**Hand-over: chassis for a two-armed mobile manipulator**

A university robotics group is building one robot for its own experiments on handling things at table height. It needs the chassis first: a small wheeled base with a lift for the torso. Volume is one a year. The budget is small, so this is a cheap product, and students will keep changing it.

**Carries**
- Torso, arms and head on the lift: 65 N. The torso will be drawn to suit and bolts on with 1/4-20 screws.
- Battery, laptop and panels on the base: 80 N.
- A clear bay 180 mm wide in the middle, from the top of the base upward, for the battery and lift actuator.

**Lift**
- Travel 305 mm, to match the actuator that comes with the torso.
- Until then it is raised by hand, and must stay where it is left with its load on.
- Top at least 900 mm above the floor when raised, and at most 800 mm when lowered.

**Driving**
- 0.2 m/s on level, dry indoor floors, over 2 mm floor joints. It must turn on the spot.
- Distance resolved to 1 mm.
- The group has two solid wheels to reuse: 152.4 mm across, 34 mm wide, with a 14 mm hexagon socket and an M4 screw.
- 12 V supply. Controller and stop button come later; encoder inputs are 5 V, on four-way 2.54 mm headers.

**Front**
- Hitting a table leg at full speed, laden, puts 250 N on the bumper. It must spring back.
- A range sensor sits at least 160 mm up, on four 2.5 mm holes in a 40 mm square. Someone will lean a palm on its mount: 100 N.

**Size:** at most 450 mm wide, 420 mm long and 7 kg.

**Making:** the department workshop welds, prints, turns, mills, and works sheet, wood and electronics. Castings, mouldings, coatings and catalogue parts come from outside suppliers.

# The design

**What the brief comes down to**

The chassis may weigh 7 kg; I estimate 6.1 kg, or 60 N. With 65 N on the lift and 80 N on the base, the floor carries 205 N. I estimate the centre of gravity at 154 mm ahead of the rear wheels. On a 295.6 mm wheelbase that puts 205 × 154/295.6 = 107 N on the drive wheels, 53 N each, and 98 N on the rear pair.

**1. Two driven wheels in front, two omni wheels behind**

Turning on the spot needs two separately driven wheels and a rear that moves sideways. Swivel casters would swing round at each reversal and push the robot sideways just as an arm is being lined up. Four driven mecanum wheels would add two gearmotors of 0.45 kg, 0.9 kg in all, which leaves nothing of the limit for their mounts and hubs, and the group's own wheels would lie unused. I take 50.8 mm omni wheels with two rows of rollers.

**2. A bolted T-slot frame**

A welded frame would need fewer parts, but every change would mean drilling or cutting. One-inch T-slot profile takes a 1/4-20 screw anywhere along its length. Two side rails of 299 mm and two cross members of 254 mm make the base. Corner brackets and tee plates are catalogue parts.

The side rails' last 45 mm are there to carry the omni wheels further back. With 254 mm rails the centre of gravity would be only 110 mm ahead of them. I estimate that the raised torso would then tip backward at 14°, and at 9° without the battery, which goes in first but also comes out for charging; the usual tilt test is 10°. So the centre of gravity lies 110/tan 14° = 441 mm up, and without the battery at most 441 × 205/125 = 723 mm. The longer rails move the tipping line back by 44 mm from it. That gives arctan(154/441) = 19°, and without the battery at least arctan(tan 9° + 44/723) = 12°.

**3. Two telescoping columns**

A fixed mast with a carriage would have to stand 900 mm high all the time, against 800 mm allowed. A single central column would block the bay. So a post stands on each side rail, with a shorter slide in front of it.

- Four bought guides per column bridge post and slide. Two are screwed to the post and two to the slide, and their polyethylene tongues run dry in the other rail's slot.
- The post is 587.5 mm long and the slide 445 mm. At 305 mm of travel, 25.8 mm remains between the guide pairs, room for a 19 mm stop nut locked in the post's slot.
- The lower stop is a corner bracket on the slide, resting on the post's top. Its screw enters a cross hole in the slide, so it cannot slip along the slot.

**4. A lock that leaves the slide free**

Each loaded slide weighs about 37 N. A guide tight enough to hold that by friction would rub on every move and loosen with wear. Instead, a thumb screw through one lower guide pulls a T-nut against the post's slot. At 0.9 N·m it gives 0.9 N·m/(0.2 × 6.35 mm) = 709 N, say 700 N. With frictions of 0.15 and 0.10 when oily, that holds 175 N. Half a turn frees it.

**5. Gearmotor: set by the floor joint and the tyre's grip**

- Pulling the omni wheels over 2 mm takes √(2 × 25.4 × 2 − 2²)/23.4 = 0.42 of their load, or 41 N. Two motors at 2.1 N·m give 2 × 2.1/0.0762 = 55 N.
- At 25 rpm the wheel runs at 0.2 m/s.
- A tyre can grip with 53 N × 0.8 × 76.2 mm = 3.2 N·m. A 37 mm spur gearbox gives way at about 2 N·m, so I take a 36 mm planetary one, 189:1, rated at 3 N·m steady and 4 N·m for moments.
- The controller must limit the current to 1.6 A, which is 4 N·m, and after a second to 1.2 A, which is at most 3 N·m: a robot that pushes against a wall would otherwise hold the gearbox at 3.2 N·m. Stall is 4 A.

**6. The wheel gets its own bearing**

The wheel's plane is 29.6 mm from the gearbox's face: 53 N × 29.6 mm = 1.6 N·m, too much for its two short bushes, 6.5 mm apart. A double-row angular contact bearing, 17 × 26 × 7, sits 7.8 mm from the wheel's plane in a block on the motor plate. It takes load, tilt and side thrust. The hub clamps the motor shaft, runs in this bearing and drives the wheel by a hexagon.

**7. One plate per side carries motor, cover and bumper**

The side rails end behind the axle, so a 6 mm aluminium plate reaches forward from each. Its two frame screws are 25.4 mm apart, with their middle 47.4 mm behind the axle. In driving, each must hold (4 N·m + 53 N × 47.4 mm)/25.4 mm + 27 N = about 280 N, and up to 400 N if the bumper is hit at the same time. A clamp force of 4 kN at friction 0.2 holds 800 N. A plastic plate would creep and lose that clamp force.

**8. Bumper and sensor bridge**

- The bumper is a 25 × 4 mm strip of 5052-H32, bent to a U. With its ends held, the worst hit is a third of the way along: 4/27 × 250 N × 297 mm = 11.0 N·m over 66.7 mm³ gives 165 MPa, against a yield of 193. At 3 mm thick it would see 293 MPa and stay bent.
- The cover is an open arch, 50.8 mm wide and 2 mm thick, with the sensor's holes in its top. A palm's 100 N gives about 4.4 N·m over 33.9 mm³, 130 MPa. At 1.6 mm it would be about 200.

**9. Encoders and leads**

A six-pole magnet on the motor's tail and two Hall latches give 12 counts a turn: 12 × 189 = 2,268 per wheel turn, or 0.21 mm. Red and black 1 mm² leads are tied to each gearmotor, pass over the front cross member and end in ferrules. Four twisted wires run from each encoder to a four-way 2.54 mm plug.

**Making one robot**

No moulds or dies pay at this volume.
- **Rails:** sawn square from anodised profile; the slides are also drilled.
- **Motor plates:** laser-cut as the same blank, then recessed and countersunk from opposite faces for right and left.
- **Cover, bumper, omni forks:** laser-cut and bent, so each has one thickness and plain bends.
- **Hubs and axle sleeves:** turned; the hubs are then milled and drilled.
- **Bearing blocks:** milled.
- **Encoder housings:** printed in ABS. The boards are etched and soldered.
- **Bought:** gearmotors, bearings, snap rings, guides, omni wheels, brackets, tee plates and 52 T-nuts. The left slide also gets an end cap.

**Assembly and service**

1. Push the T-nuts into the rails; sprung balls hold them in place.
2. Screw the brackets to the cross members while a straight driver still reaches, then close the frame.
3. Add posts, tee plates, omni forks and omni wheels.
4. Build each motor with encoder and plate on the bench. Screw it on, then fit cover and bumper.
5. Press bearing and hub into the block and slide them onto the shaft. Screw the block down, and only then clamp the hub, so that the shaft's length strains nothing. Fit the wheel.
6. Hang the slides on the posts. From the sides, add the lower guides with their locks, then the upper guides.
7. Lay and tie the leads.

A wheel comes off with one screw. The guides come off sideways without dismantling the frame.

**Check against the brief**

- **Loads carried:** met by sum with the torso's weight at the slides' front faces: 49 N on each omni wheel, rated for 11 kg, and 37 N × 41 mm = 1.5 N·m on each post, or 59 N at each of its two tee plate screws, which hold 800 N. Arms held out load guides and posts more; to be worked out with the torso and tested.
- **Width, length:** met, 398 mm of 450 over the tyres and 416.5 mm of 420.
- **Height:** met, 709 mm lowered; the slides' tops reach 1,010 mm raised.
- **Mass:** 6.1 kg estimated; to be weighed.
- **Tipping backward, torso raised:** 19°, and 12° without the battery, by estimate; to be tested. Forward it is 18°, and less with the arms out: how much depends on their reach and load, still to be had.
- **Bay:** met, 203 mm of the 180 needed between the lowest brackets and 226 mm above them. The loose leads must be laid aside.
- **Travel and holding:** travel met, 305 mm. Freshly tightened, the lock holds 175 N against 37 N; the pad's creep may take under four fifths of that, so a long hold isn't shown until tested.
- **Torso screws:** met, by the slides' slots and tapped holes in the lower guides.
- **Speed, 12 V, reused wheels, encoder plugs:** met.
- **Turning:** met on a flat floor. Sideways over 2 mm, one omni wheel's 13 mm rollers need √(2 × 6.5 × 2 − 2²)/4.5 × 49 N × 296 mm = 15 N·m, and more at their thinner ends; the motors give 55 N × 182 mm = 10 N·m at full speed, and the tyres slip at 2 × 53 N × 0.8 × 182 mm = 15 N·m. Missed from a standstill: it needs thicker rollers.
- **2 mm joint:** 55 N against 41 N; thin, to be tested. Higher sills need a run-up.
- **Distance:** met as resolution, 0.21 mm. Gear backlash is not seen by the encoder; 1° is 1.3 mm, so the controller must allow for it.
- **Bumper:** not shown. The full strip is below yield, but by a factor of less than 1.2 and without the margin of 1.5 that I would like; at the legs' screw holes the same moment would give 11.0 N·m/54.7 mm³ = 201 MPa. The strip must become 5 mm thick (129 MPa there), then be tested. It covers the middle 301 mm; a leg further out meets a tyre, a load still to be worked out.
- **Sensor mount:** met, 180 mm up, and under a palm 4.4 N·m/30.5 mm³ = 144 MPa through the holes, against 193.
- **Cost:** not costed; the parts must be priced before ordering.

Weak spot that stays open:
- The guides' play lets a raised slide's top move about 1 mm either way; the group must say if its arms allow that.

**A torso that can drop**

- Safe lowering is missed. The lower stop has no buffer, so a slide must be held while its lock is opened. Each column needs a one-way damper that lets its loaded slide sink only slowly; its size and its place beside the bay are to be worked out, and it adds weight.

The model that follows has neither the dampers nor the thicker bumper and rollers. The dampers hold up its release, since the torso is lifted by hand from the first day.

design.py (build123d, millimetres) builds the pieces and their assembly, and ends with product, the parts list, where each made piece names the folder of its shop programs. Its other words: bodies: what moves as one, the first standing still; joins: how the copies of a body hold; joints: a tree, each at 0 in the pose drawn; after: joints that move first; holds_by: the pair that keeps a setting, or hand, or load; stops: copies that meet at the end of a range; couples: gears, screws, belts and cables; rolls: how it runs on the floor; cables: drawn only; order: each copy with the way it comes from, and how far; show: about six seconds of the product at work; comes_out: pulls right out; along: threaded on before the wire is fixed; part_of: the larger machine; carries: the load of its use; yearly: how many are made in a year; spec: the ratings, loads, sizes and flows of such a product; drives: what moves each axis; tools: tool points with their payload; unit: two parts of one bought reducer or screw. Part 1 of 2:

FILE: design.py
"""Chassis: a T-slot base on two driven wheels and two omni wheels, with two lift columns.

x is forward, with the frame's rear end at REAR_X, y to the robot's left, z up from the floor.
"""

import math
from collections import namedtuple

from build123d import *


# Rail: one-inch T-slot profile (10 series, 1010)
RAIL = 25.4
RAIL_CORNER = 2
SLOT = 6.5
SLOT_LIP = 2.2
SLOT_CHAMBER = 14.8
SLOT_DEPTH = 8.2
SLOT_ROUND = 0.5
RAIL_WEB = 2.2
RAIL_CORE = 5.2
RAIL_LINES, RAIL_LINE_R, RAIL_LINE_DEPTH = (5.2, 9.5), 2, 0.1  # fine grooves along each face, from its middle
HALF = RAIL / 2

# Frame fasteners: 1/4-20 UNC
BOLT = 6.35
BOLT_PITCH = 1.27
BOLT_HOLE = 6.7
BOLT_SHORT = 9.5
BOLT_LONG = 12.7
BOLT_DOWEL = 15.9
BOLT_SET = 7.9
NUT_L, NUT_W, NUT_T = 19, 11, 2  # slide-in T-nut
NUT_BACK, NUT_H = 8.4, 4.2
NUT_BALL, NUT_BALL_X = 4, 6.3
BUTTON_HEAD = (11.1, 3.35, 3.97)  # across, high, key
CAP_HEAD = (9.5, 6.35, 4.76)

# Metric fasteners
M2, M3, M4, M5 = 2, 3, 4, 5
M2_HOLE, M3_HOLE, M4_HOLE = 2.2, 3.4, 4.5
M4_WASHER_T, M5_WASHER_T = 0.8, 1
M3_SUNK_HEAD, M3_COUNTERSINK = 6.72, 6.8  # ISO 10642
HUB_SCREW_L = 10

# Drive wheel: 6 inch, solid tyre with a diamond tread
WHEEL_D = 152.4
WHEEL_W = 34
WHEEL_X = 276
WHEEL_Y = 182
AXLE_Z = WHEEL_D / 2
TREAD_W = 31
TREAD_CROWN = 4
TREAD_DEPTH = 1.6
TREAD_GROOVE = 2.4
TREAD_COUNT = 28
SIDEWALL_RIB_D, SIDEWALL_RIB_R = 104, 1
RIM_D, RIM_W, RIM_WALL = 94, 32, 2.5
BOSS_D, BOSS_END, BOSS_RECESS = 22, 15.5, 12.7
BOSS_RIBS, RIB_R, RIB_T = 4, 16, 4
WEB_T, BOSS_FLOOR = 3, 3
HEX_FLATS, HEX_L, HEX_END = 14, 9, 7  # the socket that the hub drives

# Gearmotor: 36 mm planetary gearbox of four stages on a size 555 motor, 8 mm D shaft
GEARBOX_D, GEARBOX_L = 36, 46
FRONT_PLATE_T, SEAM = 8, 0.5
CAN_D, CAN_L = 36, 57
CAN_WALL = 2  # the can with the flux ring rolled round it
STACK_L, AIR_GAP, COMMUTATOR_D = 32, 0.5, 9
SHAFT_D, SHAFT_FLAT, SHAFT_L, FLAT_L = 8, 7, 20, 15
PILOT_D, PILOT_H = 22, 2.5
BUSH_D, BUSH_L = 12, 4
BUSH_Z = (PILOT_H - BUSH_L, -FRONT_PLATE_T)
MOUNT_RING, MOUNT_DEPTH = 28, 7  # the stock 36 mm face has four M3 threads
MOUNT_ANGLES = (45, 135, 225, 315)
GEARBOX_HOLES = [(MOUNT_RING / 2 * math.cos(math.radians(a)), MOUNT_RING / 2 * math.sin(math.radians(a))) for a in MOUNT_ANGLES]
ROTOR_D, ROTOR_SHAFT, ROTOR_TAIL = 24, 3.17, 6.5
PINION_D, PINION_L = 7, 6
END_CAP, END_BOSS_D, END_BOSS_H = 4, 10, 2.5
TERMINAL_R, TERMINAL_W, TERMINAL_H = 15.5, 2.8, 5
GEAR_RATIO = 189
MOTOR_L = GEARBOX_L + CAN_L

# Encoder on the motor's tail
ENCODER_D, ENCODER_H = 26, 9
ENCODER_WALL = 1.6
ENCODER_SCREW_R, ENCODER_POST = 9.5, 5.2
ENCODER_HOLES = [(0, -ENCODER_SCREW_R), (0, ENCODER_SCREW_R)]
MAGNET_D, MAGNET_T, MAGNET_BORE = 12, 3, 3.2
BOARD_T = 1.6
HALL_R, HALL_ANGLES = 4.6, (-45, 45)
SOCKET_X = 5.5
SOCKET_L, SOCKET_W, SOCKET_H, SOCKET_PITCH = 9.9, 4.5, 6, 2  # JST PH, 4 ways
SOCKET_WALL, SOCKET_FLOOR, SOCKET_PIN = 0.5, 1.5, 0.5
MATED_H, PLUG_GRIP = 8, 0.04
WAYS = 4
PLUG_PITCH, PLUG_L = 2.54, 14  # crimp housing for a 0.1 inch header, 4 ways

# Base frame
SIDE_L = 299
REAR_X = -45  # far enough behind the posts that the raised torso doesn't tip backward
CROSS_L = 254
INNER_Y = CROSS_L / 2
RAIL_Y = INNER_Y + HALF
OUTER_Y = INNER_Y + RAIL
FRAME_OVER_AXLE = 7
FRAME_Z = AXLE_Z + FRAME_OVER_AXLE
FRAME_TOP = FRAME_Z + HALF
FRAME_BOTTOM = FRAME_Z - HALF
FRONT_X = REAR_X + SIDE_L - HALF
BRACKET_W, BRACKET_T, BRACKET_BLEND = 22.2, 3.2, 2
GUSSET_T = 5
GUSSET_CORNERS = [(-RAIL - HALF, HALF), (-HALF, 2 * RAIL + HALF), (HALF, 2 * RAIL + HALF), (RAIL + HALF, HALF), (RAIL + HALF, -HALF), (-RAIL - HALF, -HALF)]
GUSSET_HOLES = ((-RAIL, 0), (0, 0), (RAIL, 0), (0, RAIL), (0, 2 * RAIL))

# Lift columns
POST_X = 63.5
POST_L = 587.5
SLIDE_L = 445
RAIL_GAP = 3
STROKE = 305
RAIL_PITCH = RAIL + RAIL_GAP
SLIDE_X = POST_X + RAIL_PITCH
POST_TOP = FRAME_TOP + POST_L
SLIDE_TOP = POST_TOP + RAIL - BRACKET_T
SLIDE_BOTTOM = SLIDE_TOP - SLIDE_L
DOWEL_Z = POST_TOP + HALF - SLIDE_BOTTOM
DOWEL_HOLE, DOWEL_DEPTH = 6.4, BOLT_DOWEL - BRACKET_T + 0.6  # in the slot's floor, for the tip of the stop bracket's screw
CAP_T, CAP_PIN_HEAD = 3.2, 7
CAP_PIN_D, CAP_PIN_L = 4, 6
BARB_D, BARB_H, BARB_PITCH, BARBS = RAIL_CORE + 0.4, 1, 2, 3

# Guide: a side-mount linear bearing of the rail's series, sold as a plate with its pad screwed on.
# x from the bolted rail's middle, y along the rails, z out from their face
GUIDE_W, GUIDE_L, GUIDE_T = 51, 46, 9
GUIDE_X0 = (RAIL_PITCH - GUIDE_W) / 2
GUIDE_X1 = GUIDE_X0 + GUIDE_W
GUIDE_LAND = 8.5
GUIDE_ROWS = (-HALF, HALF)
GUIDE_CBORE = 10.5
GUIDE_FLOOR = 2.2  # under the screw heads
GUIDE_SPARE_X = HALF
GUIDE_EDGE = 0.4
GUIDE_PLAY = 0.15  # a side
PAD_T = 3
PAD_SCREW_L = 8
PAD_W = 2 * (GUIDE_X1 - RAIL_PITCH)
GUIDE_STEP = PAD_T + GUIDE_PLAY
TONGUE_W, TONGUE_H, TONGUE_NOTCH = SLOT - 2 * GUIDE_PLAY, 4.5, 6.6
TONGUE_CHAMFER = 0.5
TONGUE_LOW = 1.5  # between the pad's screws, where a lock's T-nut lies behind it
KEYWAY_X, KEYWAY_W, KEYWAY_DEPTH = 9, 3, 1.7  # from the pad's middle toward the land
KEY_W, KEY_H, KEY_CHAMFER = KEYWAY_W - 0.05, 1.5, 0.3  # the rib that locates the pad in it
UPPER_GUIDE_Z = POST_TOP - GUIDE_L / 2
LOWER_GUIDE_Z = SLIDE_BOTTOM + GUIDE_L / 2
STOP_Z = LOWER_GUIDE_Z + GUIDE_L / 2 + STROKE + NUT_L / 2  # upper end stop in the post's slot

# Slide lock: a thumb screw through the lock hole of one lower guide, into a T-nut that runs in the post's slot
LOCK_HEAD_D, LOCK_HEAD_T, LOCK_H, LOCK_COLLAR_D, LOCK_L = 25.4, 4.8, 9.5, 12.7, 15.9
LOCK_KNURLS, LOCK_KNURL, LOCK_CHAMFER = 48, 0.8, 0.6
LOCK_OPEN, LOCK_OUT = 180, 4 * 360  # half a turn frees the slide; after four the screw is out of its nut

# Front cover and bumper
COVER_X, COVER_W, COVER_H = 325, 50.8, 119
COVER_T, COVER_BEND = 2, 3
SENSOR_GRID, SENSOR_HOLE = 40, 2.5
BUMPER_H, BUMPER_T = 25, 4
BUMPER_BEND = 4
BUMPER_X0, BUMPER_X1 = 303, 371.5
BUMPER_Z = 73.5
BUMPER_Y = OUTER_Y - COVER_T
COVER_BOTTOM = BUMPER_Z - BUMPER_H / 2
COVER_SCREWS_X = (COVER_X - HALF, COVER_X + HALF)
SHEET_CORNER = 2  # the free corners of cover, bumper and forks

# Motor plate: x from the wheel's axis, y up from it
PLATE_X0, PLATE_L, PLATE_H, PLATE_T = REAR_X + SIDE_L - 2 * RAIL, 145, 38.1, 6
PLATE_CORNER = 1
PLATE_BOLTS_X = (PLATE_X0 + HALF, PLATE_X0 + HALF + RAIL)
PLATE_FRAME_HOLES = [(x - WHEEL_X, FRAME_Z - AXLE_Z) for x in PLATE_BOLTS_X]
PLATE_SHAFT_HOLE = 12
PLATE_RECESS_D, PLATE_RECESS_DEPTH = PILOT_D + 0.3, PILOT_H + 0.3  # for the gearbox's pilot
PLATE_COVER_HOLES = [(x - WHEEL_X, BUMPER_Z - AXLE_Z) for x in COVER_SCREWS_X]

# Wheel bearing: 3803-2RS, two rows in angular contact, so it takes the wheel's side thrust and tilt as well as its load
BEARING_BORE, BEARING_D, BEARING_W = 17, 26, 7
INNER_RING_D, OUTER_RING_BORE, RING_CHAMFER = 19.9, 20.3, 0.3
BEARING_PRESS = 0.01  # m5 on the hub and N7 in the block

# Flat snap rings without lugs: SB 26 in the block, SW 17 on the hub
BORE_RING_T, BORE_GROOVE_D, BORE_GROOVE_W, BORE_GROOVE_EDGE = 1, 26.8, 1.1, 1.2
SHAFT_RING_T, SHAFT_GROOVE_D, SHAFT_GROOVE_W, SHAFT_GROOVE_EDGE = 1.2, 16.4, 1.3, 1
SNAP_RING_B, SNAP_RING_GAP = 1.75, 4

# Wheel hub: z outward from its inner end, the clamp's slit along +x, the clamp screw's head toward +y
HUB_GAP = 1  # to the motor plate, and from the collar to the bearing block
HUB_COLLAR_D, HUB_COLLAR_L = 30, 8
HUB_SHOULDER_D, HUB_SHOULDER_Z = 19, HUB_COLLAR_L + HUB_GAP + BORE_GROOVE_EDGE + BORE_GROOVE_W
HUB_JOURNAL_D, HUB_GROOVE_Z = BEARING_BORE + BEARING_PRESS, HUB_SHOULDER_Z + BEARING_W
HUB_HEX_Z = HUB_GROOVE_Z + SHAFT_GROOVE_W + SHAFT_GROOVE_EDGE
HUB_FLATS, HUB_CORNER = HEX_FLATS - 0.1, 1
HUB_CHAMFER = 0.5
HUB_L = HUB_HEX_Z + HEX_L
HUB_Y = OUTER_Y + PLATE_T + HUB_GAP
SHAFT_END_GAP = 2  # the shaft slides in the bore until it is clamped, so its length doesn't place the wheel
HUB_BORE_L = OUTER_Y + SHAFT_L + SHAFT_END_GAP - HUB_Y
HUB_DRILL, HUB_UNREAMED = SHAFT_D - 0.2, 0.3
JAW_SLIT, JAW_RELIEF, JAW_BACK = 2, 1, 10  # a flat behind the bore thins the jaw's hinge
CLAMP_X, CLAMP_SEAT, CLAMP_NOTCH_X, CLAMP_NOTCH_R = 7.5, 10, 1.5, 2  # the ear under the head is 9 thick
HUB_SET_Z, HUB_SET_ANGLE = HUB_COLLAR_L / 2, 120  # the set screw and the shaft's flat, from the slit

# Bearing block: it reaches over the hub's clamp from a foot in front of it; x forward from the wheel's axis, z outward from the motor plate
BLOCK_W, BLOCK_CORNER = 32, 2
FOOT_X0, FOOT_X1, FOOT_PITCH = 18.5, 30.5, 11.5
FOOT_H = HUB_COLLAR_L + 2 * HUB_GAP
BEARING_Z = HUB_GAP + HUB_SHOULDER_Z
BLOCK_SEAT_D = BEARING_D - BEARING_PRESS
BLOCK_LIP_Z, BLOCK_LIP_D, BLOCK_LIP_T = BEARING_Z + BEARING_W, 23.5, 1.5
BLOCK_H = BLOCK_LIP_Z + BLOCK_LIP_T
BLOCK_HOLES = [((FOOT_X0 + FOOT_X1) / 2, k * FOOT_PITCH) for k in (-1, 0, 1)]
BLOCK_SCREW_L, BLOCK_CBORE = 20, 6
BLOCK_GRIP = BLOCK_SCREW_L - PLATE_T + 0.5

# Omni wheel, 2 inch with two rows of rollers, in its fork
OMNI_D, OMNI_W, OMNI_BORE, OMNI_END_PLAY = 50.8, 36, 8, 0.2
OMNI_ROW = 10.5
OMNI_PHASE = 30
ROLLERS, ROLLER_D, ROLLER_L, ROLLER_PIN = 4, 13, 19.4, 2.4
ROLLER_R = (OMNI_D - ROLLER_D) / 2
OMNI_ROWS = ((OMNI_ROW, 0), (-OMNI_ROW, 180 / ROLLERS))  # each row's place along the axle, and its first roller's angle
SPOKE_T = 5
FORK_L, FORK_W, FORK_T, FORK_BEND = 50.8, 49, 1.5, 1.5
FORK_X = REAR_X + FORK_L / 2
FORK_DROP = FRAME_BOTTOM - OMNI_D / 2
FORK_H = FORK_DROP + 6.5
FORK_AXLE_HOLE = 5.3
FORK_BOLTS_X = (-HALF, HALF)
BOLT_WASHER_D, BOLT_WASHER_T = 12.7, 1.2
SLEEVE_L = FORK_W / 2 - FORK_T
SLEEVE_D, SLEEVE_BORE, SLEEVE_CHAMFER = OMNI_BORE - 0.2, 5.1, 0.3
SLEEVE_SHOULDER_D, SLEEVE_SHOULDER_L = 12, SLEEVE_L - OMNI_W / 2 - OMNI_END_PLAY

# Wiring
LEAD_D, WIRE_D = 2.6, 1.1
TWIST_R, TWIST_PITCH = 0.8, 28
TIE_BUNDLE, TIE_W, TIE_T = 6.4, 2.5, 1
TIE_HEAD = (5, 3.6, 4.7)  # along the strap, high, wide
RELIEF_R, RELIEF_ANGLE = (CAN_D + LEAD_D) / 2, 125  # where a tie holds the leads on the gearmotor
RELIEF_Y = (-114, 94)
FERRULE_D, FERRULE_L = 1.7, 8
LEAD_SLEEVE_D, LEAD_SLEEVE_L = 4.2, (45, 80)  # red sleeving on the free end of each red lead
WIRE_COLOURS = ("#e8642c", "#2c3f9e", "#5a3a28", "#e8c83c")  # orange 5 V, blue A, brown ground, yellow B

UP = (Align.CENTER, Align.CENTER, Align.MIN)
DOWN = (Align.CENTER, Align.CENTER, Align.MAX)
X, Y, Z = Vector(1, 0, 0), Vector(0, 1, 0), Vector(0, 0, 1)
SIDES = (-1, 1)  # right, left


# ---------------------------------------------------------------- made pieces

def rail_section():
    floor, lip = HALF - SLOT_DEPTH, HALF - SLOT_LIP
    web = RAIL_WEB / math.sqrt(2)
    flank = [(floor, floor - web), (SLOT_CHAMBER / 2 + web, SLOT_CHAMBER / 2), (lip, SLOT_CHAMBER / 2), (lip, SLOT / 2), (RAIL, SLOT / 2)]
    with BuildSketch() as section:
        Rectangle(RAIL, RAIL)
        with PolarLocations(0, 4):
            Polygon(*[(x, -y) for x, y in flank], *reversed(flank), align=None, mode=Mode.SUBTRACT)
        fillet(section.vertices().sort_by_distance((0, 0, 0))[:-4], SLOT_ROUND)
        fillet(section.vertices().sort_by_distance((0, 0, 0))[-4:], RAIL_CORNER)
        Circle(RAIL_CORE / 2, mode=Mode.SUBTRACT)
        with PolarLocations(HALF + RAIL_LINE_R - RAIL_LINE_DEPTH, 4), Locations(*[(0, s * y) for s in SIDES for y in RAIL_LINES]):
            Circle(RAIL_LINE_R, mode=Mode.SUBTRACT)
    return section.sketch


def rail(length):
    section = rail_section()
    with BuildPart() as bar:
        extrude(section, amount=length)
    return bar.part


def make_side_rail():
    return rail(SIDE_L)


def make_cross_member():
    return rail(CROSS_L)


def make_post():
    return rail(POST_L)


def make_slide_rail():
    """The stop bracket's screw reaches into the cross hole, so the bracket can't slip along the slot."""
    bar = rail(SLIDE_L)
    with BuildPart() as slide:
        add(bar)
        with Locations(Plane((-HALF, 0, DOWEL_Z), z_dir=X)):
            Cylinder(DOWEL_HOLE / 2, DOWEL_DEPTH, align=UP, mode=Mode.SUBTRACT)
            with Locations((0, 0, DOWEL_DEPTH)):
                Cone(DOWEL_HOLE / 2, 0, DOWEL_HOLE / 2 / math.tan(math.radians(59)), align=UP, mode=Mode.SUBTRACT)
    return slide.part


def make_motor_plate():
    """The right one: the gearbox seats on z = 0 with its pilot in the recess, and its screws lie flush under the hub."""
    with BuildPart() as plate:
        with BuildSketch():
            with Locations((PLATE_X0 + PLATE_L / 2 - WHEEL_X, FRAME_TOP - PLATE_H / 2 - AXLE_Z)):
                RectangleRounded(PLATE_L, PLATE_H, PLATE_CORNER)
            Circle(PLATE_SHAFT_HOLE / 2, mode=Mode.SUBTRACT)
            with Locations(*PLATE_FRAME_HOLES):
                Circle(BOLT_HOLE / 2, mode=Mode.SUBTRACT)
        extrude(amount=PLATE_T)
        Cylinder(PLATE_RECESS_D / 2, PLATE_RECESS_DEPTH, align=UP, mode=Mode.SUBTRACT)
        with Locations(*[(x, y, PLATE_T) for x, y in GEARBOX_HOLES]):
            CounterSinkHole(M3_HOLE / 2, M3_COUNTERSINK / 2, counter_sink_angle=90)
        with Locations(*PLATE_COVER_HOLES):
            Hole(M4_HOLE / 2)
        with Locations(*BLOCK_HOLES):
            Hole(M3 / 2)  # tapped, for the bearing block
    return plate.part


def make_left_motor_plate():
    """The same blank, machined from its other face: the gearbox seats on z = PLATE_T."""
    right = make_motor_plate()
    with BuildPart() as plate:
        mirror(right, about=Plane.XY.offset(PLATE_T / 2))
    return plate.part


def make_bearing_block():
    """It holds the bearing between a lip and a snap ring. The hub centres it on the motor's shaft before its screws are tightened."""
    with BuildPart() as block:
        with BuildSketch() as outline:
            Circle(BLOCK_W / 2)
            Rectangle(FOOT_X1, BLOCK_W, align=(Align.MIN, Align.CENTER))
            fillet(outline.vertices().group_by(Axis.X)[-1], BLOCK_CORNER)
        extrude(amount=BLOCK_H)
        Box(2 * FOOT_X0, BLOCK_W, FOOT_H, align=UP, mode=Mode.SUBTRACT)
        with Locations(Plane((0, 0, FOOT_H), z_dir=-Z)):
            CounterSinkHole(BLOCK_SEAT_D / 2, BLOCK_SEAT_D / 2 + RING_CHAMFER, BLOCK_LIP_Z - FOOT_H, 90)
        with Locations((0, 0, BEARING_Z)):
            Cylinder(BORE_GROOVE_D / 2, BORE_GROOVE_W, align=DOWN, mode=Mode.SUBTRACT)
        Hole(BLOCK_LIP_D / 2)
        with Locations(*[(x, y, BLOCK_H) for x, y in BLOCK_HOLES]):
            CounterBoreHole(M3_HOLE / 2, BLOCK_CBORE / 2, BLOCK_H - BLOCK_GRIP)
    return block.part


def channel(width, height, thickness, radius):
    """The section of a bent U across y, with its back on z = 0 and its legs hanging down."""
    with BuildSketch(Plane.YZ) as section:
        with Locations((0, -height)):
            RectangleRounded(width, 2 * height, radius + thickness)
            RectangleRounded(width - 2 * thickness, 2 * (height - thickness), radius, mode=Mode.SUBTRACT)
            Rectangle(width, height, align=(Align.CENTER, Align.MAX), mode=Mode.SUBTRACT)
    return section.sketch


def make_front_cover():
    section = channel(2 * OUTER_Y, COVER_H, COVER_T, COVER_BEND)
    with BuildPart() as cover:
        extrude(section, amount=COVER_W / 2, both=True)
        fillet(cover.edges().group_by(Axis.Z)[0].filter_by(Axis.Y), SHEET_CORNER)
        with GridLocations(SENSOR_GRID, SENSOR_GRID, 2, 2):
            Hole(SENSOR_HOLE / 2, 2 * COVER_T)
        with Locations(*[Plane((x - COVER_X, 0, BUMPER_H / 2 - COVER_H), z_dir=Y) for x in COVER_SCREWS_X]):
            Hole(M4_HOLE / 2)
    return cover.part


def make_bumper():
    section = channel(2 * BUMPER_Y, BUMPER_X1 - BUMPER_X0, BUMPER_T, BUMPER_BEND)
    with BuildPart() as bumper:
        extrude(section, amount=BUMPER_H / 2, both=True)
        fillet(bumper.edges().group_by(Axis.Z)[0].filter_by(Axis.Y), SHEET_CORNER)
        with Locations(*[Plane((0, 0, x - BUMPER_X1), z_dir=Y) for x in COVER_SCREWS_X]):
            Hole(M4_HOLE / 2)
    return bumper.part


def make_omni_fork():
    section = channel(FORK_W, FORK_H, FORK_T, FORK_BEND)
    with BuildPart() as fork:
        extrude(section, amount=FORK_L / 2, both=True)
        fillet(fork.edges().group_by(Axis.Z)[0].filter_by(Axis.Y), SHEET_CORNER)
        with Locations(*[(x, 0) for x in FORK_BOLTS_X]):
            Hole(BOLT_HOLE / 2, 2 * FORK_T)
        with Locations(Plane((0, 0, -FORK_DROP), z_dir=Y)):
            Hole(FORK_AXLE_HOLE / 2)
    return fork.part


def make_axle_sleeve():
    """Two of these butt inside the omni wheel; the cross bolt clamps them between the fork's cheeks."""
    with BuildPart() as sleeve:
        Cylinder(SLEEVE_SHOULDER_D / 2, SLEEVE_SHOULDER_L, align=UP)
        Cylinder(SLEEVE_D / 2, SLEEVE_L, align=UP)
        chamfer(sleeve.edges().group_by(Axis.Z)[-1], SLEEVE_CHAMFER)
        with Locations(Plane.XY.rotated((180, 0, 0))):
            CounterSinkHole(SLEEVE_BORE / 2, SLEEVE_BORE / 2 + SLEEVE_CHAMFER, counter_sink_angle=90)
    return sleeve.part


def make_wheel_hub():
    """A slit collar that clamps the motor's shaft, a journal for the wheel bearing, and a hexagon that drives the wheel."""
    with BuildPart() as hub:
        Cylinder(HUB_COLLAR_D / 2, HUB_COLLAR_L, align=UP)
        chamfer(hub.edges().filter_by(GeomType.CIRCLE), HUB_CHAMFER)
        Cylinder(HUB_SHOULDER_D / 2, HUB_SHOULDER_Z, align=UP)
        Cylinder(HUB_JOURNAL_D / 2, HUB_HEX_Z, align=UP)
        chamfer(hub.edges().group_by(Axis.Z)[-1], RING_CHAMFER)
        with BuildSketch(Plane.XY.offset(HUB_GROOVE_Z)):
            Circle(HUB_SHOULDER_D / 2)
            Circle(SHAFT_GROOVE_D / 2, mode=Mode.SUBTRACT)
        extrude(amount=SHAFT_GROOVE_W, mode=Mode.SUBTRACT)  # for the snap ring
        with BuildSketch(Plane.XY.offset(HUB_HEX_Z)) as hexagon:
            RegularPolygon(HUB_FLATS / 2, 6, major_radius=False)
            fillet(hexagon.vertices(), HUB_CORNER)
        extrude(amount=HEX_L)
        chamfer(hub.edges().group_by(Axis.Z)[-1], HUB_CHAMFER)
        with Locations(Plane.XY.rotated((180, 0, 0))):
            CounterSinkHole(SHAFT_D / 2, SHAFT_D / 2 + HUB_CHAMFER, HUB_BORE_L - HUB_UNREAMED, 90)
            Hole(HUB_DRILL / 2, HUB_BORE_L)
        Hole(M4 / 2)  # tapped, for the wheel screw
        Box(HUB_COLLAR_D, JAW_SLIT, HUB_COLLAR_L + JAW_RELIEF, align=(Align.MIN, Align.CENTER, Align.MIN), mode=Mode.SUBTRACT)
        with Locations((0, 0, HUB_COLLAR_L)):
            Box(HUB_COLLAR_D + 1, HUB_COLLAR_D, JAW_RELIEF, align=(Align.CENTER, Align.MAX, Align.MIN), mode=Mode.SUBTRACT)  # frees the jaw
        with Locations((-JAW_BACK, 0)):
            Box(HUB_COLLAR_D, HUB_COLLAR_D, HUB_COLLAR_L, align=(Align.MAX, Align.CENTER, Align.MIN), mode=Mode.SUBTRACT)
        with BuildSketch(), Locations((CLAMP_NOTCH_X, CLAMP_SEAT)):
            RectangleRounded(HUB_COLLAR_D, HUB_COLLAR_D, CLAMP_NOTCH_R, align=Align.MIN)
        extrude(amount=HUB_COLLAR_L, mode=Mode.SUBTRACT)  # seat of the clamp screw's head
        with Locations(Plane((CLAMP_X, 0, HUB_SET_Z), z_dir=Y)):
            Cylinder(M4_HOLE / 2, CLAMP_SEAT, align=UP, mode=Mode.SUBTRACT)
            Cylinder(M4 / 2, HUB_COLLAR_D, align=DOWN, mode=Mode.SUBTRACT)  # tapped, for the clamp screw
        with Locations(Plane((0, 0, HUB_SET_Z), z_dir=X.rotate(Axis.Z, HUB_SET_ANGLE))):
            Cylinder(M4 / 2, HUB_COLLAR_D, align=UP, mode=Mode.SUBTRACT)  # tapped, for the set screw on the flat
    return hub.part


def make_encoder_housing():
    """A ring round the magnet, with two posts that carry the board."""
    with BuildPart() as housing:
        with BuildSketch() as ring:
            Circle(ENCODER_D / 2)
            Circle(ENCODER_D / 2 - ENCODER_WALL, mode=Mode.SUBTRACT)
            with Locations(*[(0, s * (ENCODER_SCREW_R + ENCODER_POST / 2)) for s in SIDES]):
                SlotOverall(2 * ENCODER_POST, ENCODER_POST, rotation=90)
            Circle(ENCODER_D / 2, mode=Mode.INTERSECT)
            with Locations(*ENCODER_HOLES):
                Circle(M2_HOLE / 2 + 0.1, mode=Mode.SUBTRACT)
        extrude(amount=ENCODER_H)
    return housing.part


def make_encoder_board():
    """Two Hall latches on top face the magnet; the socket stands on the underside."""
    with BuildPart() as board:
        with BuildSketch():
            Circle(ENCODER_D / 2)
            with Locations(*ENCODER_HOLES):
                Circle(M2_HOLE / 2, mode=Mode.SUBTRACT)
        extrude(amount=BOARD_T)
    return board.part


# ---------------------------------------------------------------- bought units

def make_corner_bracket():
    """Two-hole inside corner bracket: the heel is the z axis, the legs lie along x and y."""
    with BuildPart() as bracket:
        with BuildSketch() as section:
            Rectangle(RAIL, BRACKET_T, align=Align.MIN)
            Rectangle(BRACKET_T, RAIL, align=Align.MIN)
            fillet(section.vertices().sort_by_distance((BRACKET_T, BRACKET_T, 0))[0], BRACKET_BLEND)
        extrude(amount=BRACKET_W / 2, both=True)
        with Locations(Plane((HALF, BRACKET_T, 0), z_dir=Y), Plane((BRACKET_T, HALF, 0), z_dir=X)):
            Hole(BOLT_HOLE / 2, BRACKET_T)
    return bracket.part


def make_gusset():
    """Five-hole tee plate on the one-inch grid."""
    with BuildPart() as gusset:
        with BuildSketch() as outline:
            Polygon(*reversed(GUSSET_CORNERS), align=None)
            fillet(outline.vertices(), PLATE_CORNER)
            with Locations(*GUSSET_HOLES):
                Circle(BOLT_HOLE / 2, mode=Mode.SUBTRACT)
        extrude(amount=GUSSET_T)
    return gusset.part


def make_guide_plate():
    with BuildPart() as plate:
        with Locations((GUIDE_X0 + GUIDE_W / 2, 0)):
            Box(GUIDE_W, GUIDE_L, GUIDE_T, align=UP)
        fillet(plate.edges().group_by(Axis.Z)[-1].filter_by(Axis.Y), GUIDE_EDGE)
        with Locations((GUIDE_LAND + GUIDE_W / 2, 0)):
            Box(GUIDE_W, GUIDE_L, GUIDE_STEP, align=UP, mode=Mode.SUBTRACT)  # seat of the pad
        with Locations(*[(0, y, GUIDE_T) for y in GUIDE_ROWS]):
            CounterBoreHole(BOLT_HOLE / 2, GUIDE_CBORE / 2, GUIDE_T - GUIDE_FLOOR)
        with Locations(*[(GUIDE_SPARE_X, y, GUIDE_T) for y in GUIDE_ROWS]):
            Hole(BOLT / 2)  # tapped 1/4-20, for the torso
        with Locations(*[(RAIL_PITCH, y, GUIDE_T) for y in GUIDE_ROWS]):
            Hole(M3 / 2)  # tapped, for the pad
        with Locations((RAIL_PITCH, 0, GUIDE_T)):
            Hole(BOLT_HOLE / 2)  # for a lock
        with Locations((RAIL_PITCH - KEYWAY_X, 0, GUIDE_STEP)):
            Box(KEYWAY_W, GUIDE_L, KEYWAY_DEPTH, align=UP, mode=Mode.SUBTRACT)
    return plate.part


def make_guide_pad():
    """Its back is z = 0; the tongue runs in the rail's slot and is notched for the screw heads and a lock."""
    with BuildPart() as pad:
        Box(PAD_W, GUIDE_L, PAD_T, align=UP)
        with Locations((0, 0, PAD_T)):
            Box(TONGUE_W, GUIDE_L, TONGUE_H, align=UP)
        chamfer(pad.edges().group_by(Axis.Z)[-1].filter_by(Axis.Y), TONGUE_CHAMFER)
        with Locations((0, 0, PAD_T + TONGUE_LOW)):
            Box(TONGUE_W, RAIL, TONGUE_H, align=UP, mode=Mode.SUBTRACT)
        with Locations(*[(0, y, PAD_T) for y in GUIDE_ROWS]):
            Box(TONGUE_W, TONGUE_NOTCH, TONGUE_H, align=UP, mode=Mode.SUBTRACT)
            Hole(M3_HOLE / 2)
        with Locations((0, 0, PAD_T)):
            Box(TONGUE_W, BOLT_HOLE + 1, TONGUE_H, align=UP, mode=Mode.SUBTRACT)
            Hole(BOLT_HOLE / 2)
        with Locations((KEYWAY_X, 0)):
            Box(KEY_W, GUIDE_L, KEY_H, align=DOWN)
        chamfer(pad.edges().group_by(Axis.Z)[0].filter_by(Axis.Y), KEY_CHAMFER)
    return pad.part


def make_tyre():
    """Solid rubber; five staggered rows of diamonds stand on the carcass."""
    crown, bead, edge = WHEEL_D / 2, RIM_D / 2, TREAD_W / 2
    shoulder = crown - TREAD_CROWN
    root = shoulder - TREAD_DEPTH
    pitch = math.pi * WHEEL_D / TREAD_COUNT
    tip = pitch / 2 - TREAD_GROOVE / math.sqrt(2)
    with BuildPart() as band:
        with BuildSketch(Plane.XZ):
            with BuildLine():
                arc = ThreePointArc((shoulder, -edge), (crown, 0), (shoulder, edge))
                Polyline(arc @ 1, (root - 1, edge), (root - 1, -edge), arc @ 0)
            make_face()
        revolve(axis=Axis.Z)
    with BuildPart() as diamonds:
        for row in range(-2, 3):
            with BuildSketch(Plane.YZ.rotated((0, 0, 90 + row % 2 * 180 / TREAD_COUNT))):
                tips = [(x * tip, row * pitch / 2 + y * tip) for x, y in ((1, 0), (0, -1), (-1, 0), (0, 1))]
                with BuildLine():
                    for a, b in zip(tips, tips[1:] + tips[:1]):
                        SagittaArc(a, b, 0.3)
                make_face()
            extrude(amount=WHEEL_D)
        add(band.part, mode=Mode.INTERSECT)
    with BuildPart() as tyre:
        with BuildSketch(Plane.XZ):
            with BuildLine():
                Line((bead, -RIM_W / 2), (bead, RIM_W / 2))
                ThreePointArc((root, -RIM_W / 2), (crown - TREAD_DEPTH, 0), (root, RIM_W / 2))
                for s in SIDES:
                    ThreePointArc((bead, s * RIM_W / 2), ((bead + root) / 2, s * WHEEL_W / 2), (root, s * RIM_W / 2))
            make_face()
            with Locations(*[(SIDEWALL_RIB_D / 2, s * (WHEEL_W / 2 - SIDEWALL_RIB_R)) for s in SIDES]):
                Circle(SIDEWALL_RIB_R)  # moulded ring on each sidewall
        revolve(axis=Axis.Z)
        with PolarLocations(0, TREAD_COUNT, 90 / TREAD_COUNT):
            add(diamonds.part)
    return tyre.part


def make_wheel_centre():
    inside, mouth = RIM_D / 2 - RIM_WALL, HEX_END - HEX_L + 0.3
    with BuildPart() as centre:
        with BuildSketch(Plane.XZ) as section:
            with Locations((inside, 0)):
                Rectangle(RIM_WALL, RIM_W, align=(Align.MIN, Align.CENTER))
            Rectangle(inside, WEB_T, align=(Align.MIN, Align.CENTER))
            fillet(section.vertices().group_by(Axis.X)[-2].sort_by(Axis.Y)[1:3], 4)
            fillet(section.vertices().filter_by(lambda v: abs(v.Y) > RIM_W / 2 - 0.1 and v.X < inside + 1), 1.5)
            with Locations((0, mouth)):
                Rectangle(BOSS_D / 2, BOSS_END - mouth, align=Align.MIN)
        revolve(axis=Axis.Z)
        with PolarLocations(RIB_R / 2, BOSS_RIBS):
            Box(RIB_R, RIB_T, BOSS_END, align=UP)
        with BuildSketch(Plane.XY.offset(mouth)):
            RegularPolygon(HEX_FLATS / 2, 6, major_radius=False)
        extrude(amount=HEX_END - mouth, mode=Mode.SUBTRACT)
        with Locations((0, 0, BOSS_END)):
            CounterBoreHole(M4_HOLE / 2, BOSS_RECESS / 2, BOSS_END - HEX_END - BOSS_FLOOR)
    return centre.part


def make_wheel_bearing_inner():
    return washer(BEARING_BORE, INNER_RING_D, BEARING_W)


def make_wheel_bearing_outer():
    with BuildPart() as ring:
        Cylinder(BEARING_D / 2, BEARING_W, align=UP)
        chamfer(ring.edges().filter_by(GeomType.CIRCLE), RING_CHAMFER)
        Hole(OUTER_RING_BORE / 2)
    return ring.part


def snap_ring(bore, thickness):
    """As it sits in its groove."""
    with BuildPart() as ring:
        with BuildSketch():
            Circle(bore / 2 + SNAP_RING_B)
            Circle(bore / 2, mode=Mode.SUBTRACT)
            Rectangle(SNAP_RING_GAP, bore, align=(Align.CENTER, Align.MAX), mode=Mode.SUBTRACT)
        extrude(amount=thickness)
    return ring.part


def make_block_circlip():
    return snap_ring(BORE_GROOVE_D - 2 * SNAP_RING_B, BORE_RING_T)


def make_hub_circlip():
    return snap_ring(SHAFT_GROOVE_D, SHAFT_RING_T)


# The gearmotor's parts: z = 0 is the gearbox's face, the output shaft and the motor turn about z.
def make_gearbox():
    with BuildPart() as box:
        Cylinder(GEARBOX_D / 2, GEARBOX_L, align=DOWN)
        chamfer(box.edges().filter_by(GeomType.CIRCLE), 0.5)
        with BuildSketch(Plane.XY.offset(-FRONT_PLATE_T)):  # seam behind the front plate
            Circle(GEARBOX_D / 2)
            Circle(GEARBOX_D / 2 - SEAM, mode=Mode.SUBTRACT)
        extrude(amount=-SEAM, mode=Mode.SUBTRACT)
        Cylinder(PILOT_D / 2, PILOT_H, align=UP)
        chamfer(box.edges().group_by(Axis.Z)[-1], 0.5)
        Hole(BUSH_D / 2)
        with Locations(*GEARBOX_HOLES):
            Cylinder(M3 / 2, MOUNT_DEPTH, align=DOWN, mode=Mode.SUBTRACT)
    return box.part


def make_output_bush():
    with BuildPart() as bush:
        Cylinder(BUSH_D / 2, BUSH_L, align=UP)
        Hole(SHAFT_D / 2 + 0.01)
    return bush.part


def make_output_shaft():
    radius = SHAFT_D / 2 - 0.01
    with BuildPart() as shaft:
        with Locations((0, 0, SHAFT_L)):
            Cylinder(radius, SHAFT_L + GEARBOX_L - PINION_L - 0.5, align=DOWN)
        chamfer(shaft.edges().group_by(Axis.Z)[-1], 0.5)
        with Locations((0, 0, BUSH_Z[0] - 0.1)):
            Cylinder(BUSH_D / 2 - 0.3, BUSH_Z[0] - BUSH_Z[1] - BUSH_L - 0.2, align=DOWN)  # collar between the bushes
        with Locations((0, SHAFT_FLAT - SHAFT_D / 2, SHAFT_L)):
            Box(SHAFT_D, SHAFT_D, FLAT_L, align=(Align.CENTER, Align.MIN, Align.MAX), mode=Mode.SUBTRACT)
    return shaft.part


# The motor's parts: z = 0 is the can's tail, +z points to the encoder.
def make_motor_can():
    with BuildPart() as can:
        Cylinder(CAN_D / 2, CAN_L, align=DOWN)
        fillet(can.edges().filter_by(GeomType.CIRCLE), 1)
        Cylinder(END_BOSS_D / 2, END_BOSS_H, align=UP)
        with Locations((0, 0, -END_CAP)):
            Cylinder(CAN_D / 2 - CAN_WALL, CAN_L - 2 * END_CAP, align=DOWN, mode=Mode.SUBTRACT)
        with BuildSketch(Plane.XY.offset(-CAN_L + 2 * END_CAP)):  # the two field magnets
            Circle(CAN_D / 2 - CAN_WALL)
            Circle(ROTOR_D / 2 + AIR_GAP, mode=Mode.SUBTRACT)
            Rectangle(10, CAN_D, mode=Mode.SUBTRACT)
        extrude(amount=STACK_L)
        Hole(ROTOR_SHAFT / 2 + 0.02)
        with Locations(*ENCODER_HOLES):
            Cylinder(M2 / 2, END_CAP, align=DOWN, mode=Mode.SUBTRACT)
        with Locations(*[(s * TERMINAL_R, 0) for s in SIDES]):
            Box(0.5, TERMINAL_W, TERMINAL_H, align=UP)
    return can.part


def make_armature():
    with BuildPart() as armature:
        with Locations((0, 0, ROTOR_TAIL)):
            Cylinder(ROTOR_SHAFT / 2, ROTOR_TAIL + CAN_L + PINION_L, align=DOWN)
        with Locations((0, 0, -CAN_L - 0.2)):
            Cylinder(PINION_D / 2, PINION_L - 0.2, align=DOWN)
        with Locations((0, 0, -CAN_L + 2 * END_CAP)):
            Cylinder(ROTOR_D / 2, STACK_L, align=UP)  # laminations and winding
        with Locations((0, 0, -END_CAP - 0.2)):
            Cylinder(COMMUTATOR_D / 2, CAN_L - STACK_L - 3 * END_CAP - 3, align=DOWN)  # commutator
    return armature.part


def make_encoder_magnet():
    with BuildPart() as magnet:
        Cylinder(MAGNET_D / 2, MAGNET_T, align=DOWN)
        Hole(MAGNET_BORE / 2)
    return magnet.part


def make_encoder_socket():
    with BuildPart() as socket:
        Box(SOCKET_L, SOCKET_W, SOCKET_H, align=UP)
        with Locations((0, 0, SOCKET_FLOOR)):
            Box(SOCKET_L - 2 * SOCKET_WALL, SOCKET_W - 2 * SOCKET_WALL, SOCKET_H, align=UP, mode=Mode.SUBTRACT)
            with Locations((0, SOCKET_W / 2)):
                Box(2 * SOCKET_PITCH + 0.2, SOCKET_W, SOCKET_H, align=UP, mode=Mode.SUBTRACT)  # keyway
            with GridLocations(SOCKET_PITCH, 0, WAYS, 1):
                Box(SOCKET_PIN, SOCKET_PIN, 3.5, align=UP)
    return socket.part


def make_encoder_plug():
    with BuildPart() as plug:
        with Locations((0, 0, SOCKET_FLOOR)):
            Box(SOCKET_L - 2 * SOCKET_WALL + PLUG_GRIP, SOCKET_W - 2 * SOCKET_WALL + PLUG_GRIP, MATED_H - SOCKET_FLOOR, align=UP)
            with Locations((0, SOCKET_W / 4)):
                Box(2 * SOCKET_PITCH, SOCKET_W / 2, MATED_H - SOCKET_FLOOR, align=UP)  # key
            with GridLocations(SOCKET_PITCH, 0, WAYS, 1):
                Box(SOCKET_PIN, SOCKET_PIN, 4, align=UP, mode=Mode.SUBTRACT)
        with Locations((0, 0, MATED_H)):
            Box(SOCKET_L, SOCKET_W, 1, align=DOWN)  # finger ledge
    return plug.part


def make_controller_plug():
    """The wires enter at z = 0."""
    with BuildPart() as plug:
        Box(WAYS * PLUG_PITCH, PLUG_PITCH, PLUG_L, align=UP)
        with GridLocations(PLUG_PITCH, 0, WAYS, 1):
            with Locations((0, 0, PLUG_L)):
                Box(1, 1, 6, align=DOWN, mode=Mode.SUBTRACT)
            with Locations((0, PLUG_PITCH / 2, PLUG_L / 2)):
                Box(1.5, 1, 3, mode=Mode.SUBTRACT)  # latch windows
    return plug.part


def make_ferrule():
    with BuildPart() as ferrule:
        Cylinder(FERRULE_D / 2, FERRULE_L, align=UP)
        Cylinder(LEAD_D / 2 + 0.2, 2, align=UP)
    return ferrule.part


def make_cable_tie():
    with BuildPart() as tie:
        Cylinder(TIE_BUNDLE / 2 + TIE_T, TIE_W)
        with Locations((0, -TIE_BUNDLE / 2 - TIE_HEAD[1] / 2 - TIE_T / 2)):
            Box(*TIE_HEAD)
        Hole(TIE_BUNDLE / 2)
    return tie.part


def make_motor_tie():
    """Drawn round the motor's can and its two leads, which lie on +x."""
    with BuildSketch() as bundle:
        with BuildLine():
            CenterArc((0, 0), CAN_D / 2, 10, 340)
            for s in SIDES:
                CenterArc((RELIEF_R, s * LEAD_D / 2), LEAD_D / 2, 0, s * 90)
        make_hull()
    with BuildPart() as tie:
        with BuildSketch():
            add(bundle.sketch)
            offset(amount=TIE_T)
        extrude(amount=TIE_W / 2, both=True)
        with Locations((-CAN_D / 2 - TIE_HEAD[1] / 2 - TIE_T / 2, 0)):
            Box(*TIE_HEAD, rotation=(0, 0, 90))
        extrude(bundle.sketch, amount=TIE_W, both=True, mode=Mode.SUBTRACT)
    return tie.part


def make_end_cap():
    with BuildPart() as cap:
        with BuildSketch():
            RectangleRounded(RAIL, RAIL, RAIL_CORNER)
        extrude(amount=CAP_T)
        fillet(cap.edges().group_by(Axis.Z)[-1], 0.8)
        with BuildSketch(Plane.XY.offset(CAP_T)):  # seam round the push-in pin's head
            Circle(CAP_PIN_HEAD / 2 + 0.7)
            Circle(CAP_PIN_HEAD / 2, mode=Mode.SUBTRACT)
        extrude(amount=-0.8, mode=Mode.SUBTRACT)
        Cylinder(CAP_PIN_D / 2, CAP_PIN_L, align=DOWN)
        with Locations(*[(0, 0, k * BARB_PITCH - CAP_PIN_L) for k in range(BARBS)]):
            Cone(CAP_PIN_D / 2, BARB_D / 2, BARB_H, align=UP)
        with Locations(*[(0, s * (HALF - SLOT_LIP / 2 - 0.2)) for s in SIDES]):
            Box(SLOT - 0.2, SLOT_LIP - 0.6, 2, align=DOWN)  # keys in two slots
    return cap.part


def make_omni_hub():
    with BuildPart() as hub:
        for z, angle in OMNI_ROWS:
            with BuildSketch(Plane.XY.offset(z)):
                Circle(OMNI_D / 2 - 1.8)
                with PolarLocations(ROLLER_R + ROLLER_D / 2, ROLLERS, angle):
                    Rectangle(2 * ROLLER_D + 1, ROLLER_L + 0.6, mode=Mode.SUBTRACT)
            extrude(amount=SPOKE_T / 2, both=True)
            with Locations((0, 0, z)), PolarLocations(ROLLER_R, ROLLERS, angle):
                Cylinder(ROLLER_PIN / 2, ROLLER_L + 2, rotation=(90, 0, 0))
        Cylinder(ROLLER_R - ROLLER_D / 2 - 1, OMNI_W - 4)
        Cylinder(SLEEVE_SHOULDER_D / 2 + 1, OMNI_W)
        Hole(OMNI_BORE / 2)
    return hub.part


def make_omni_roller():
    end = math.sqrt((OMNI_D / 2) ** 2 - (ROLLER_L / 2) ** 2) - ROLLER_R
    bore = ROLLER_PIN / 2 + 0.04
    with BuildPart() as roller:
        with BuildSketch(Plane.XZ):
            with BuildLine():
                arc = ThreePointArc((end, -ROLLER_L / 2), (ROLLER_D / 2, 0), (end, ROLLER_L / 2))
                Polyline(arc @ 1, (bore, ROLLER_L / 2), (bore, -ROLLER_L / 2), arc @ 0)
            make_face()
        revolve(axis=Axis.Z)
    return roller.part


# ---------------------------------------------------------------- fasteners

def screw(d, length, head_d, head_h, key, dome):
    """A headed screw; dome is the share of the head's height that is crowned."""
    rim, flat = head_h * (1 - dome), max(key * 0.62, head_d / 2 - 2 * head_h * dome)
    with BuildPart() as part:
        with BuildSketch(Plane.XZ):
            with BuildLine():
                Polyline((flat, head_h), (0, head_h), (0, -length), (0.38 * d, -length), (d / 2, 0.12 * d - length), (d / 2, 0), (head_d / 2, 0), (head_d / 2, rim))
                SagittaArc((flat, head_h), (head_d / 2, rim), 0.2 * head_h * dome)
            make_face()
        revolve(axis=Axis.Z)
        with BuildSketch(Plane.XY.offset(head_h)):
            RegularPolygon(key / 2, 6, major_radius=False)
        extrude(amount=-0.55 * head_h, mode=Mode.SUBTRACT)
    return part.part


def pan_screw(d, length, head_d, head_h):
    with BuildPart() as part:
        Cylinder(head_d / 2, head_h, align=UP)
        fillet(part.edges().group_by(Axis.Z)[-1], 0.55 * head_h)
        Cylinder(d / 2, length, align=DOWN)
        chamfer(part.edges().group_by(Axis.Z)[0], 0.12 * d)
        with BuildSketch(Plane.XY.offset(head_h)):  # cross recess
            Rectangle(d, d / 4)
            Rectangle(d / 4, d)
        extrude(amount=-head_h / 2, mode=Mode.SUBTRACT)
    return part.part


def sunk_screw(d, length, head_d, key):
    with BuildPart() as part:
        Cylinder(d / 2, length, align=DOWN)
        chamfer(part.edges().group_by(Axis.Z)[0], 0.1 * d)
        Cone(d / 2, head_d / 2, (head_d - d) / 2, align=DOWN)
        with BuildSketch():
            RegularPolygon(key / 2, 6, major_radius=False)
        extrude(amount=-0.4 * d, mode=Mode.SUBTRACT)
    return part.part


def set_screw(d, length, key):
    with BuildPart() as part:
        Cylinder(d / 2, length, align=DOWN)
        chamfer(part.edges().group_by(Axis.Z)[0], 0.12 * d)
        with BuildSketch():
            RegularPolygon(key / 2, 6, major_radius=False)
        extrude(amount=-min(0.4 * length, 0.6 * d), mode=Mode.SUBTRACT)
    return part.part


def lock_nut(d, flats, height, overall):
    with BuildPart() as nut:
        with BuildSketch():
            RegularPolygon(flats / 2, 6, major_radius=False)
        extrude(amount=height)
        Cylinder(0.47 * flats, overall, align=UP)
        fillet(nut.edges().group_by(Axis.Z)[-1], 0.5)
        Hole(d / 2)
    return nut.part


def make_t_nut():
    """z = 0 bears under the slot's lips; the slot runs along x. A sprung ball on the slot's floor keeps it where it is pushed."""
    flank = [(NUT_W / 2, 0), (NUT_W / 2, -NUT_T), (NUT_BACK / 2, -NUT_H)]
    with BuildPart() as nut:
        with BuildSketch(Plane.YZ):
            Polygon(*[(-y, z) for y, z in flank], *reversed(flank), align=None)
        extrude(amount=NUT_L / 2, both=True)
        with Locations((NUT_BALL_X, 0, SLOT_LIP - SLOT_DEPTH + NUT_BALL / 2)):
            Sphere(NUT_BALL / 2)
        Hole(BOLT / 2)
    return nut.part


def washer(bore, d, thickness):
    with BuildPart() as part:
        Cylinder(d / 2, thickness, align=UP)
        Hole(bore / 2)
    return part.part


def make_bracket_screw():
    return screw(BOLT, BOLT_SHORT, *BUTTON_HEAD, dome=0.8)


def make_plate_screw():
    return screw(BOLT, BOLT_LONG, *BUTTON_HEAD, dome=0.8)


def make_guide_screw():
    return screw(BOLT, BOLT_SHORT, *CAP_HEAD, dome=0.06)


def make_stop_screw():
    return set_screw(BOLT, BOLT_SET, key=3.2)


def make_dowel_screw():
    return screw(BOLT, BOLT_DOWEL, *BUTTON_HEAD, dome=0.8)

def make_lock_screw():
    """A knurled thumb screw; its collar bears on z = 0."""
    with BuildPart() as lock:
        with Locations((0, 0, LOCK_H)):
            Cylinder(LOCK_HEAD_D / 2, LOCK_HEAD_T, align=DOWN)
        chamfer(lock.edges().filter_by(GeomType.CIRCLE), LOCK_CHAMFER)
        with Locations((0, 0, LOCK_H)), PolarLocations(LOCK_HEAD_D / 2, LOCK_KNURLS):
            Box(LOCK_KNURL, LOCK_KNURL, LOCK_HEAD_T, rotation=(0, 0, 45), align=DOWN, mode=Mode.SUBTRACT)
        Cylinder(LOCK_COLLAR_D / 2, LOCK_H, align=UP)
        Cylinder(BOLT / 2, LOCK_L, align=DOWN)
        chamfer(lock.edges().group_by(Axis.Z)[0], LOCK_CHAMFER)
    return lock.part


def make_fork_washer():
    return washer(BOLT_HOLE, BOLT_WASHER_D, BOLT_WASHER_T)


def make_pad_screw():
    return screw(M3, PAD_SCREW_L, head_d=5.5, head_h=3, key=2.5, dome=0.06)  # ISO 4762


def make_motor_screw():
    return sunk_screw(M3, length=12, head_d=M3_SUNK_HEAD, key=2)  # ISO 10642


def make_wheel_screw():
    return screw(M4, length=10, head_d=7.6, head_h=2.2, key=2.5, dome=0.85)  # ISO 7380


def make_m4_washer():
    return washer(bore=4.3, d=9, thickness=M4_WASHER_T)  # ISO 7089


def make_axle_washer():
    return washer(bore=5.3, d=10, thickness=M5_WASHER_T)  # ISO 7089


def make_hub_set_screw():
    return set_screw(M4, HUB_SCREW_L, key=2)  # ISO 4026


def make_hub_clamp_screw():
    return screw(M4, length=20, head_d=7, head_h=4, key=3, dome=0.06)  # ISO 4762


def make_block_screw():
    return screw(M3, BLOCK_SCREW_L, head_d=5.5, head_h=3, key=2.5, dome=0.06)  # ISO 4762


def make_encoder_screw():
    return pan_screw(M2, length=14, head_d=4, head_h=1.6)  # ISO 7045


def make_cover_screw():
    return pan_screw(M4, length=20, head_d=8, head_h=3.1)  # ISO 7045


def make_axle_bolt():
    return pan_screw(M5, length=60, head_d=9.5, head_h=3.7)  # ISO 7045


def make_cover_nut():
    return lock_nut(M4, flats=7, height=3.2, overall=5)  # ISO 10511


def make_axle_nut():
    return lock_nut(M5, flats=8, height=4.7, overall=6.2)  # ISO 7040


# ---------------------------------------------------------------- where the copies go

def place(origin, z_dir, x_dir=None):
    return Location(Plane(origin, x_dir=x_dir, z_dir=z_dir))


def outward(s, x, y, z):
    """On side s, with z along the axle and pointing out of the robot, and y up."""
    return place((x, s * y, z), s * Y, -s * X)


# A screw and T-nut that hold a part on a rail: the point on the rail's face, its normal, the slot's way, the thickness held.
Fixing = namedtuple("Fixing", "screw rail part at out along grip")
fixings, brackets, guides = [], [], []
MOTOR_PLATES = {-1: "Motor plate-1", 1: "Left motor plate-1"}


def add_bracket(heel, *legs, screws="Bracket screw"):
    """Each leg: the rail that it lies on and the way that it points; a leg on no rail only rests."""
    (_, first), (_, second) = legs
    brackets.append(place(heel, first.cross(second), first))
    for (on, way), out in zip(legs, (second, first)):
        if on:
            fixings.append(Fixing(screws, on, f"Corner bracket-{len(brackets)}", Vector(heel) + way * HALF, out, way, BRACKET_T))


def add_guide(on, at, out, across):
    guides.append(place(at, out, across))
    for y in GUIDE_ROWS:
        fixings.append(Fixing("Guide screw", on, f"Guide plate-{len(guides)}", Vector(at) + Z * y, out, Z, GUIDE_FLOOR))


for n, s in enumerate(SIDES, 1):
    side, post, slide = f"Side rail-{n}", f"Post-{n}", f"Slide rail-{n}"
    add_bracket((POST_X + HALF, s * INNER_Y, FRAME_Z), (side, X), ("Cross member-1", -s * Y))
    add_bracket((FRONT_X - HALF, s * INNER_Y, FRAME_Z), (side, -X), ("Cross member-2", -s * Y))
    add_bracket((POST_X, s * INNER_Y, FRAME_TOP), (post, Z), ("Cross member-1", -s * Y))
    add_bracket((SLIDE_X - HALF, s * RAIL_Y, POST_TOP), (slide, Z), (None, -X), screws="Dowel screw")
    for x, z in GUSSET_HOLES:
        fixings.append(Fixing("Plate screw", post if z else side, f"Gusset-{n}", Vector(POST_X + x, s * OUTER_Y, FRAME_Z + z), s * Y, Z if z else X, GUSSET_T))
    for x in PLATE_BOLTS_X:
        fixings.append(Fixing("Plate screw", side, MOTOR_PLATES[s], Vector(x, s * OUTER_Y, FRAME_Z), s * Y, X, PLATE_T))
    for x in FORK_BOLTS_X:
        fixings.append(Fixing("Bracket screw", side, f"Omni fork-{n}", Vector(FORK_X + x, s * RAIL_Y, FRAME_BOTTOM), -Z, X, FORK_T + BOLT_WASHER_T))
    for face in SIDES:
        add_guide(slide, (SLIDE_X, s * RAIL_Y + face * HALF, LOWER_GUIDE_Z), face * Y, -X)
    fixings.append(Fixing("Lock screw", post, f"Guide plate-{len(guides)}", Vector(POST_X, s * RAIL_Y + HALF, LOWER_GUIDE_Z), Y, Z, GUIDE_T))
    for face in SIDES:
        add_guide(post, (POST_X, s * RAIL_Y + face * HALF, UPPER_GUIDE_Z), face * Y, X)
    fixings.append(Fixing("Stop screw", post, post, Vector(POST_X, s * RAIL_Y + HALF, STOP_Z), Y, Z, BOLT_SET - SLOT_DEPTH))


def screw_places(kind):
    return [place(f.at + f.out * f.grip, f.out, f.along) for f in fixings if f.screw == kind]


pads = [guide * Location((RAIL_PITCH, 0, GUIDE_STEP), (0, 180, 0)) for guide in guides]
gearboxes = [outward(s, WHEEL_X, OUTER_Y, AXLE_Z) for s in SIDES]
tails = [outward(-s, WHEEL_X, MOTOR_L - OUTER_Y, AXLE_Z) for s in SIDES]
boards = [tail * Location((0, 0, ENCODER_H + BOARD_T), (0, 180, 0)) for tail in tails]
sockets = [tail * Location((SOCKET_X, 0, ENCODER_H + BOARD_T), (0, 0, 90)) for tail in tails]
hubs = [outward(s, WHEEL_X, HUB_Y, AXLE_Z) for s in SIDES]
to_flat = Rot(0, 0, HUB_SET_ANGLE - 90)
blocks = [place((WHEEL_X, s * (OUTER_Y + PLATE_T), AXLE_Z), s * Y, X) for s in SIDES]
wheels = [outward(s, WHEEL_X, WHEEL_Y, AXLE_Z) for s in SIDES]
omnis = [outward(s, FORK_X, RAIL_Y, OMNI_D / 2) * Rot(0, 0, s * OMNI_PHASE) for s in SIDES]
rollers = [Pos(0, 0, z) * spot * Rot(90, 0, 0) for z, angle in OMNI_ROWS for spot in PolarLocations(ROLLER_R, ROLLERS, angle).locations]


# ---------------------------------------------------------------- wiring

def way(*stations):
    """A smooth way through points; a Plane among them is passed along its normal."""
    edges, run = [], [stations[0]]
    for station in stations[1:]:
        run.append(station)
        if isinstance(station, Plane):
            first = run[0]
            edges.append(Edge.make_spline([first.origin, *map(Vector, run[1:-1]), station.origin], [first.z_dir, station.z_dir], scale=False))
            run = [station]
    return Wire(edges)


def cable(d, finish, points):
    ahead, behind = points[1:] + points[-1:], points[:1] + points[:-1]
    return {"d": d, "finish": finish, "through": [["frame", [round(c, 2) for c in p], [round(c, 3) for c in (a - b).normalized()]] for p, a, b in zip(points, ahead, behind)]}


def lead(finish, path):
    count = round(path.length / 6)
    return cable(LEAD_D, finish, [path.position_at(k / count) for k in range(count + 1)])


def sleeving(finish, path, length):
    count, end = round(length / 6), path.length - 1
    return cable(LEAD_SLEEVE_D, finish, [path.position_at((end - length * k / count) / path.length) for k in range(count + 1)])


def twisted(path, start, end):
    """Four wires laid round each other, fanned out to the ways of the plug at each end."""
    count, fan = round(path.length / 3.5), 14
    frames, across = [], start.x_dir
    for k in range(count + 1):
        along = path.tangent_at(k / count)
        across = (across - along * across.dot(along)).normalized()
        frames.append((path.position_at(k / count), across, along.cross(across), path.length * k / count))
    wires = []
    for n, colour in enumerate(WIRE_COLOURS):
        points = []
        for middle, u, v, run in frames:
            angle = 2 * math.pi * (run / TWIST_PITCH + n / WAYS)
            a, b = (0.5 + 0.5 * math.cos(math.pi * min(1, left / fan)) for left in (run, path.length - run))
            flat = (start.x_dir * (a * SOCKET_PITCH) + end.x_dir * (b * PLUG_PITCH)) * (n - (WAYS - 1) / 2)
            points.append(middle + flat + (u * math.cos(angle) + v * math.sin(angle)) * (TWIST_R * (1 - a - b)))
        wires.append(cable(WIRE_D, colour + " plastic", points))
    return wires


def facing(origin, ahead):
    """A plane with its normal ahead, its x level and its -y upward."""
    return Plane(origin, x_dir=Vector(ahead).cross(Z), z_dir=ahead)


def seat(tie, angle):
    """One of the three places round the middle of a cable tie."""
    return tie.shift_origin(tie.from_local_coords(Vector(TIE_BUNDLE / 4, 0).rotate(Axis.Z, angle)))
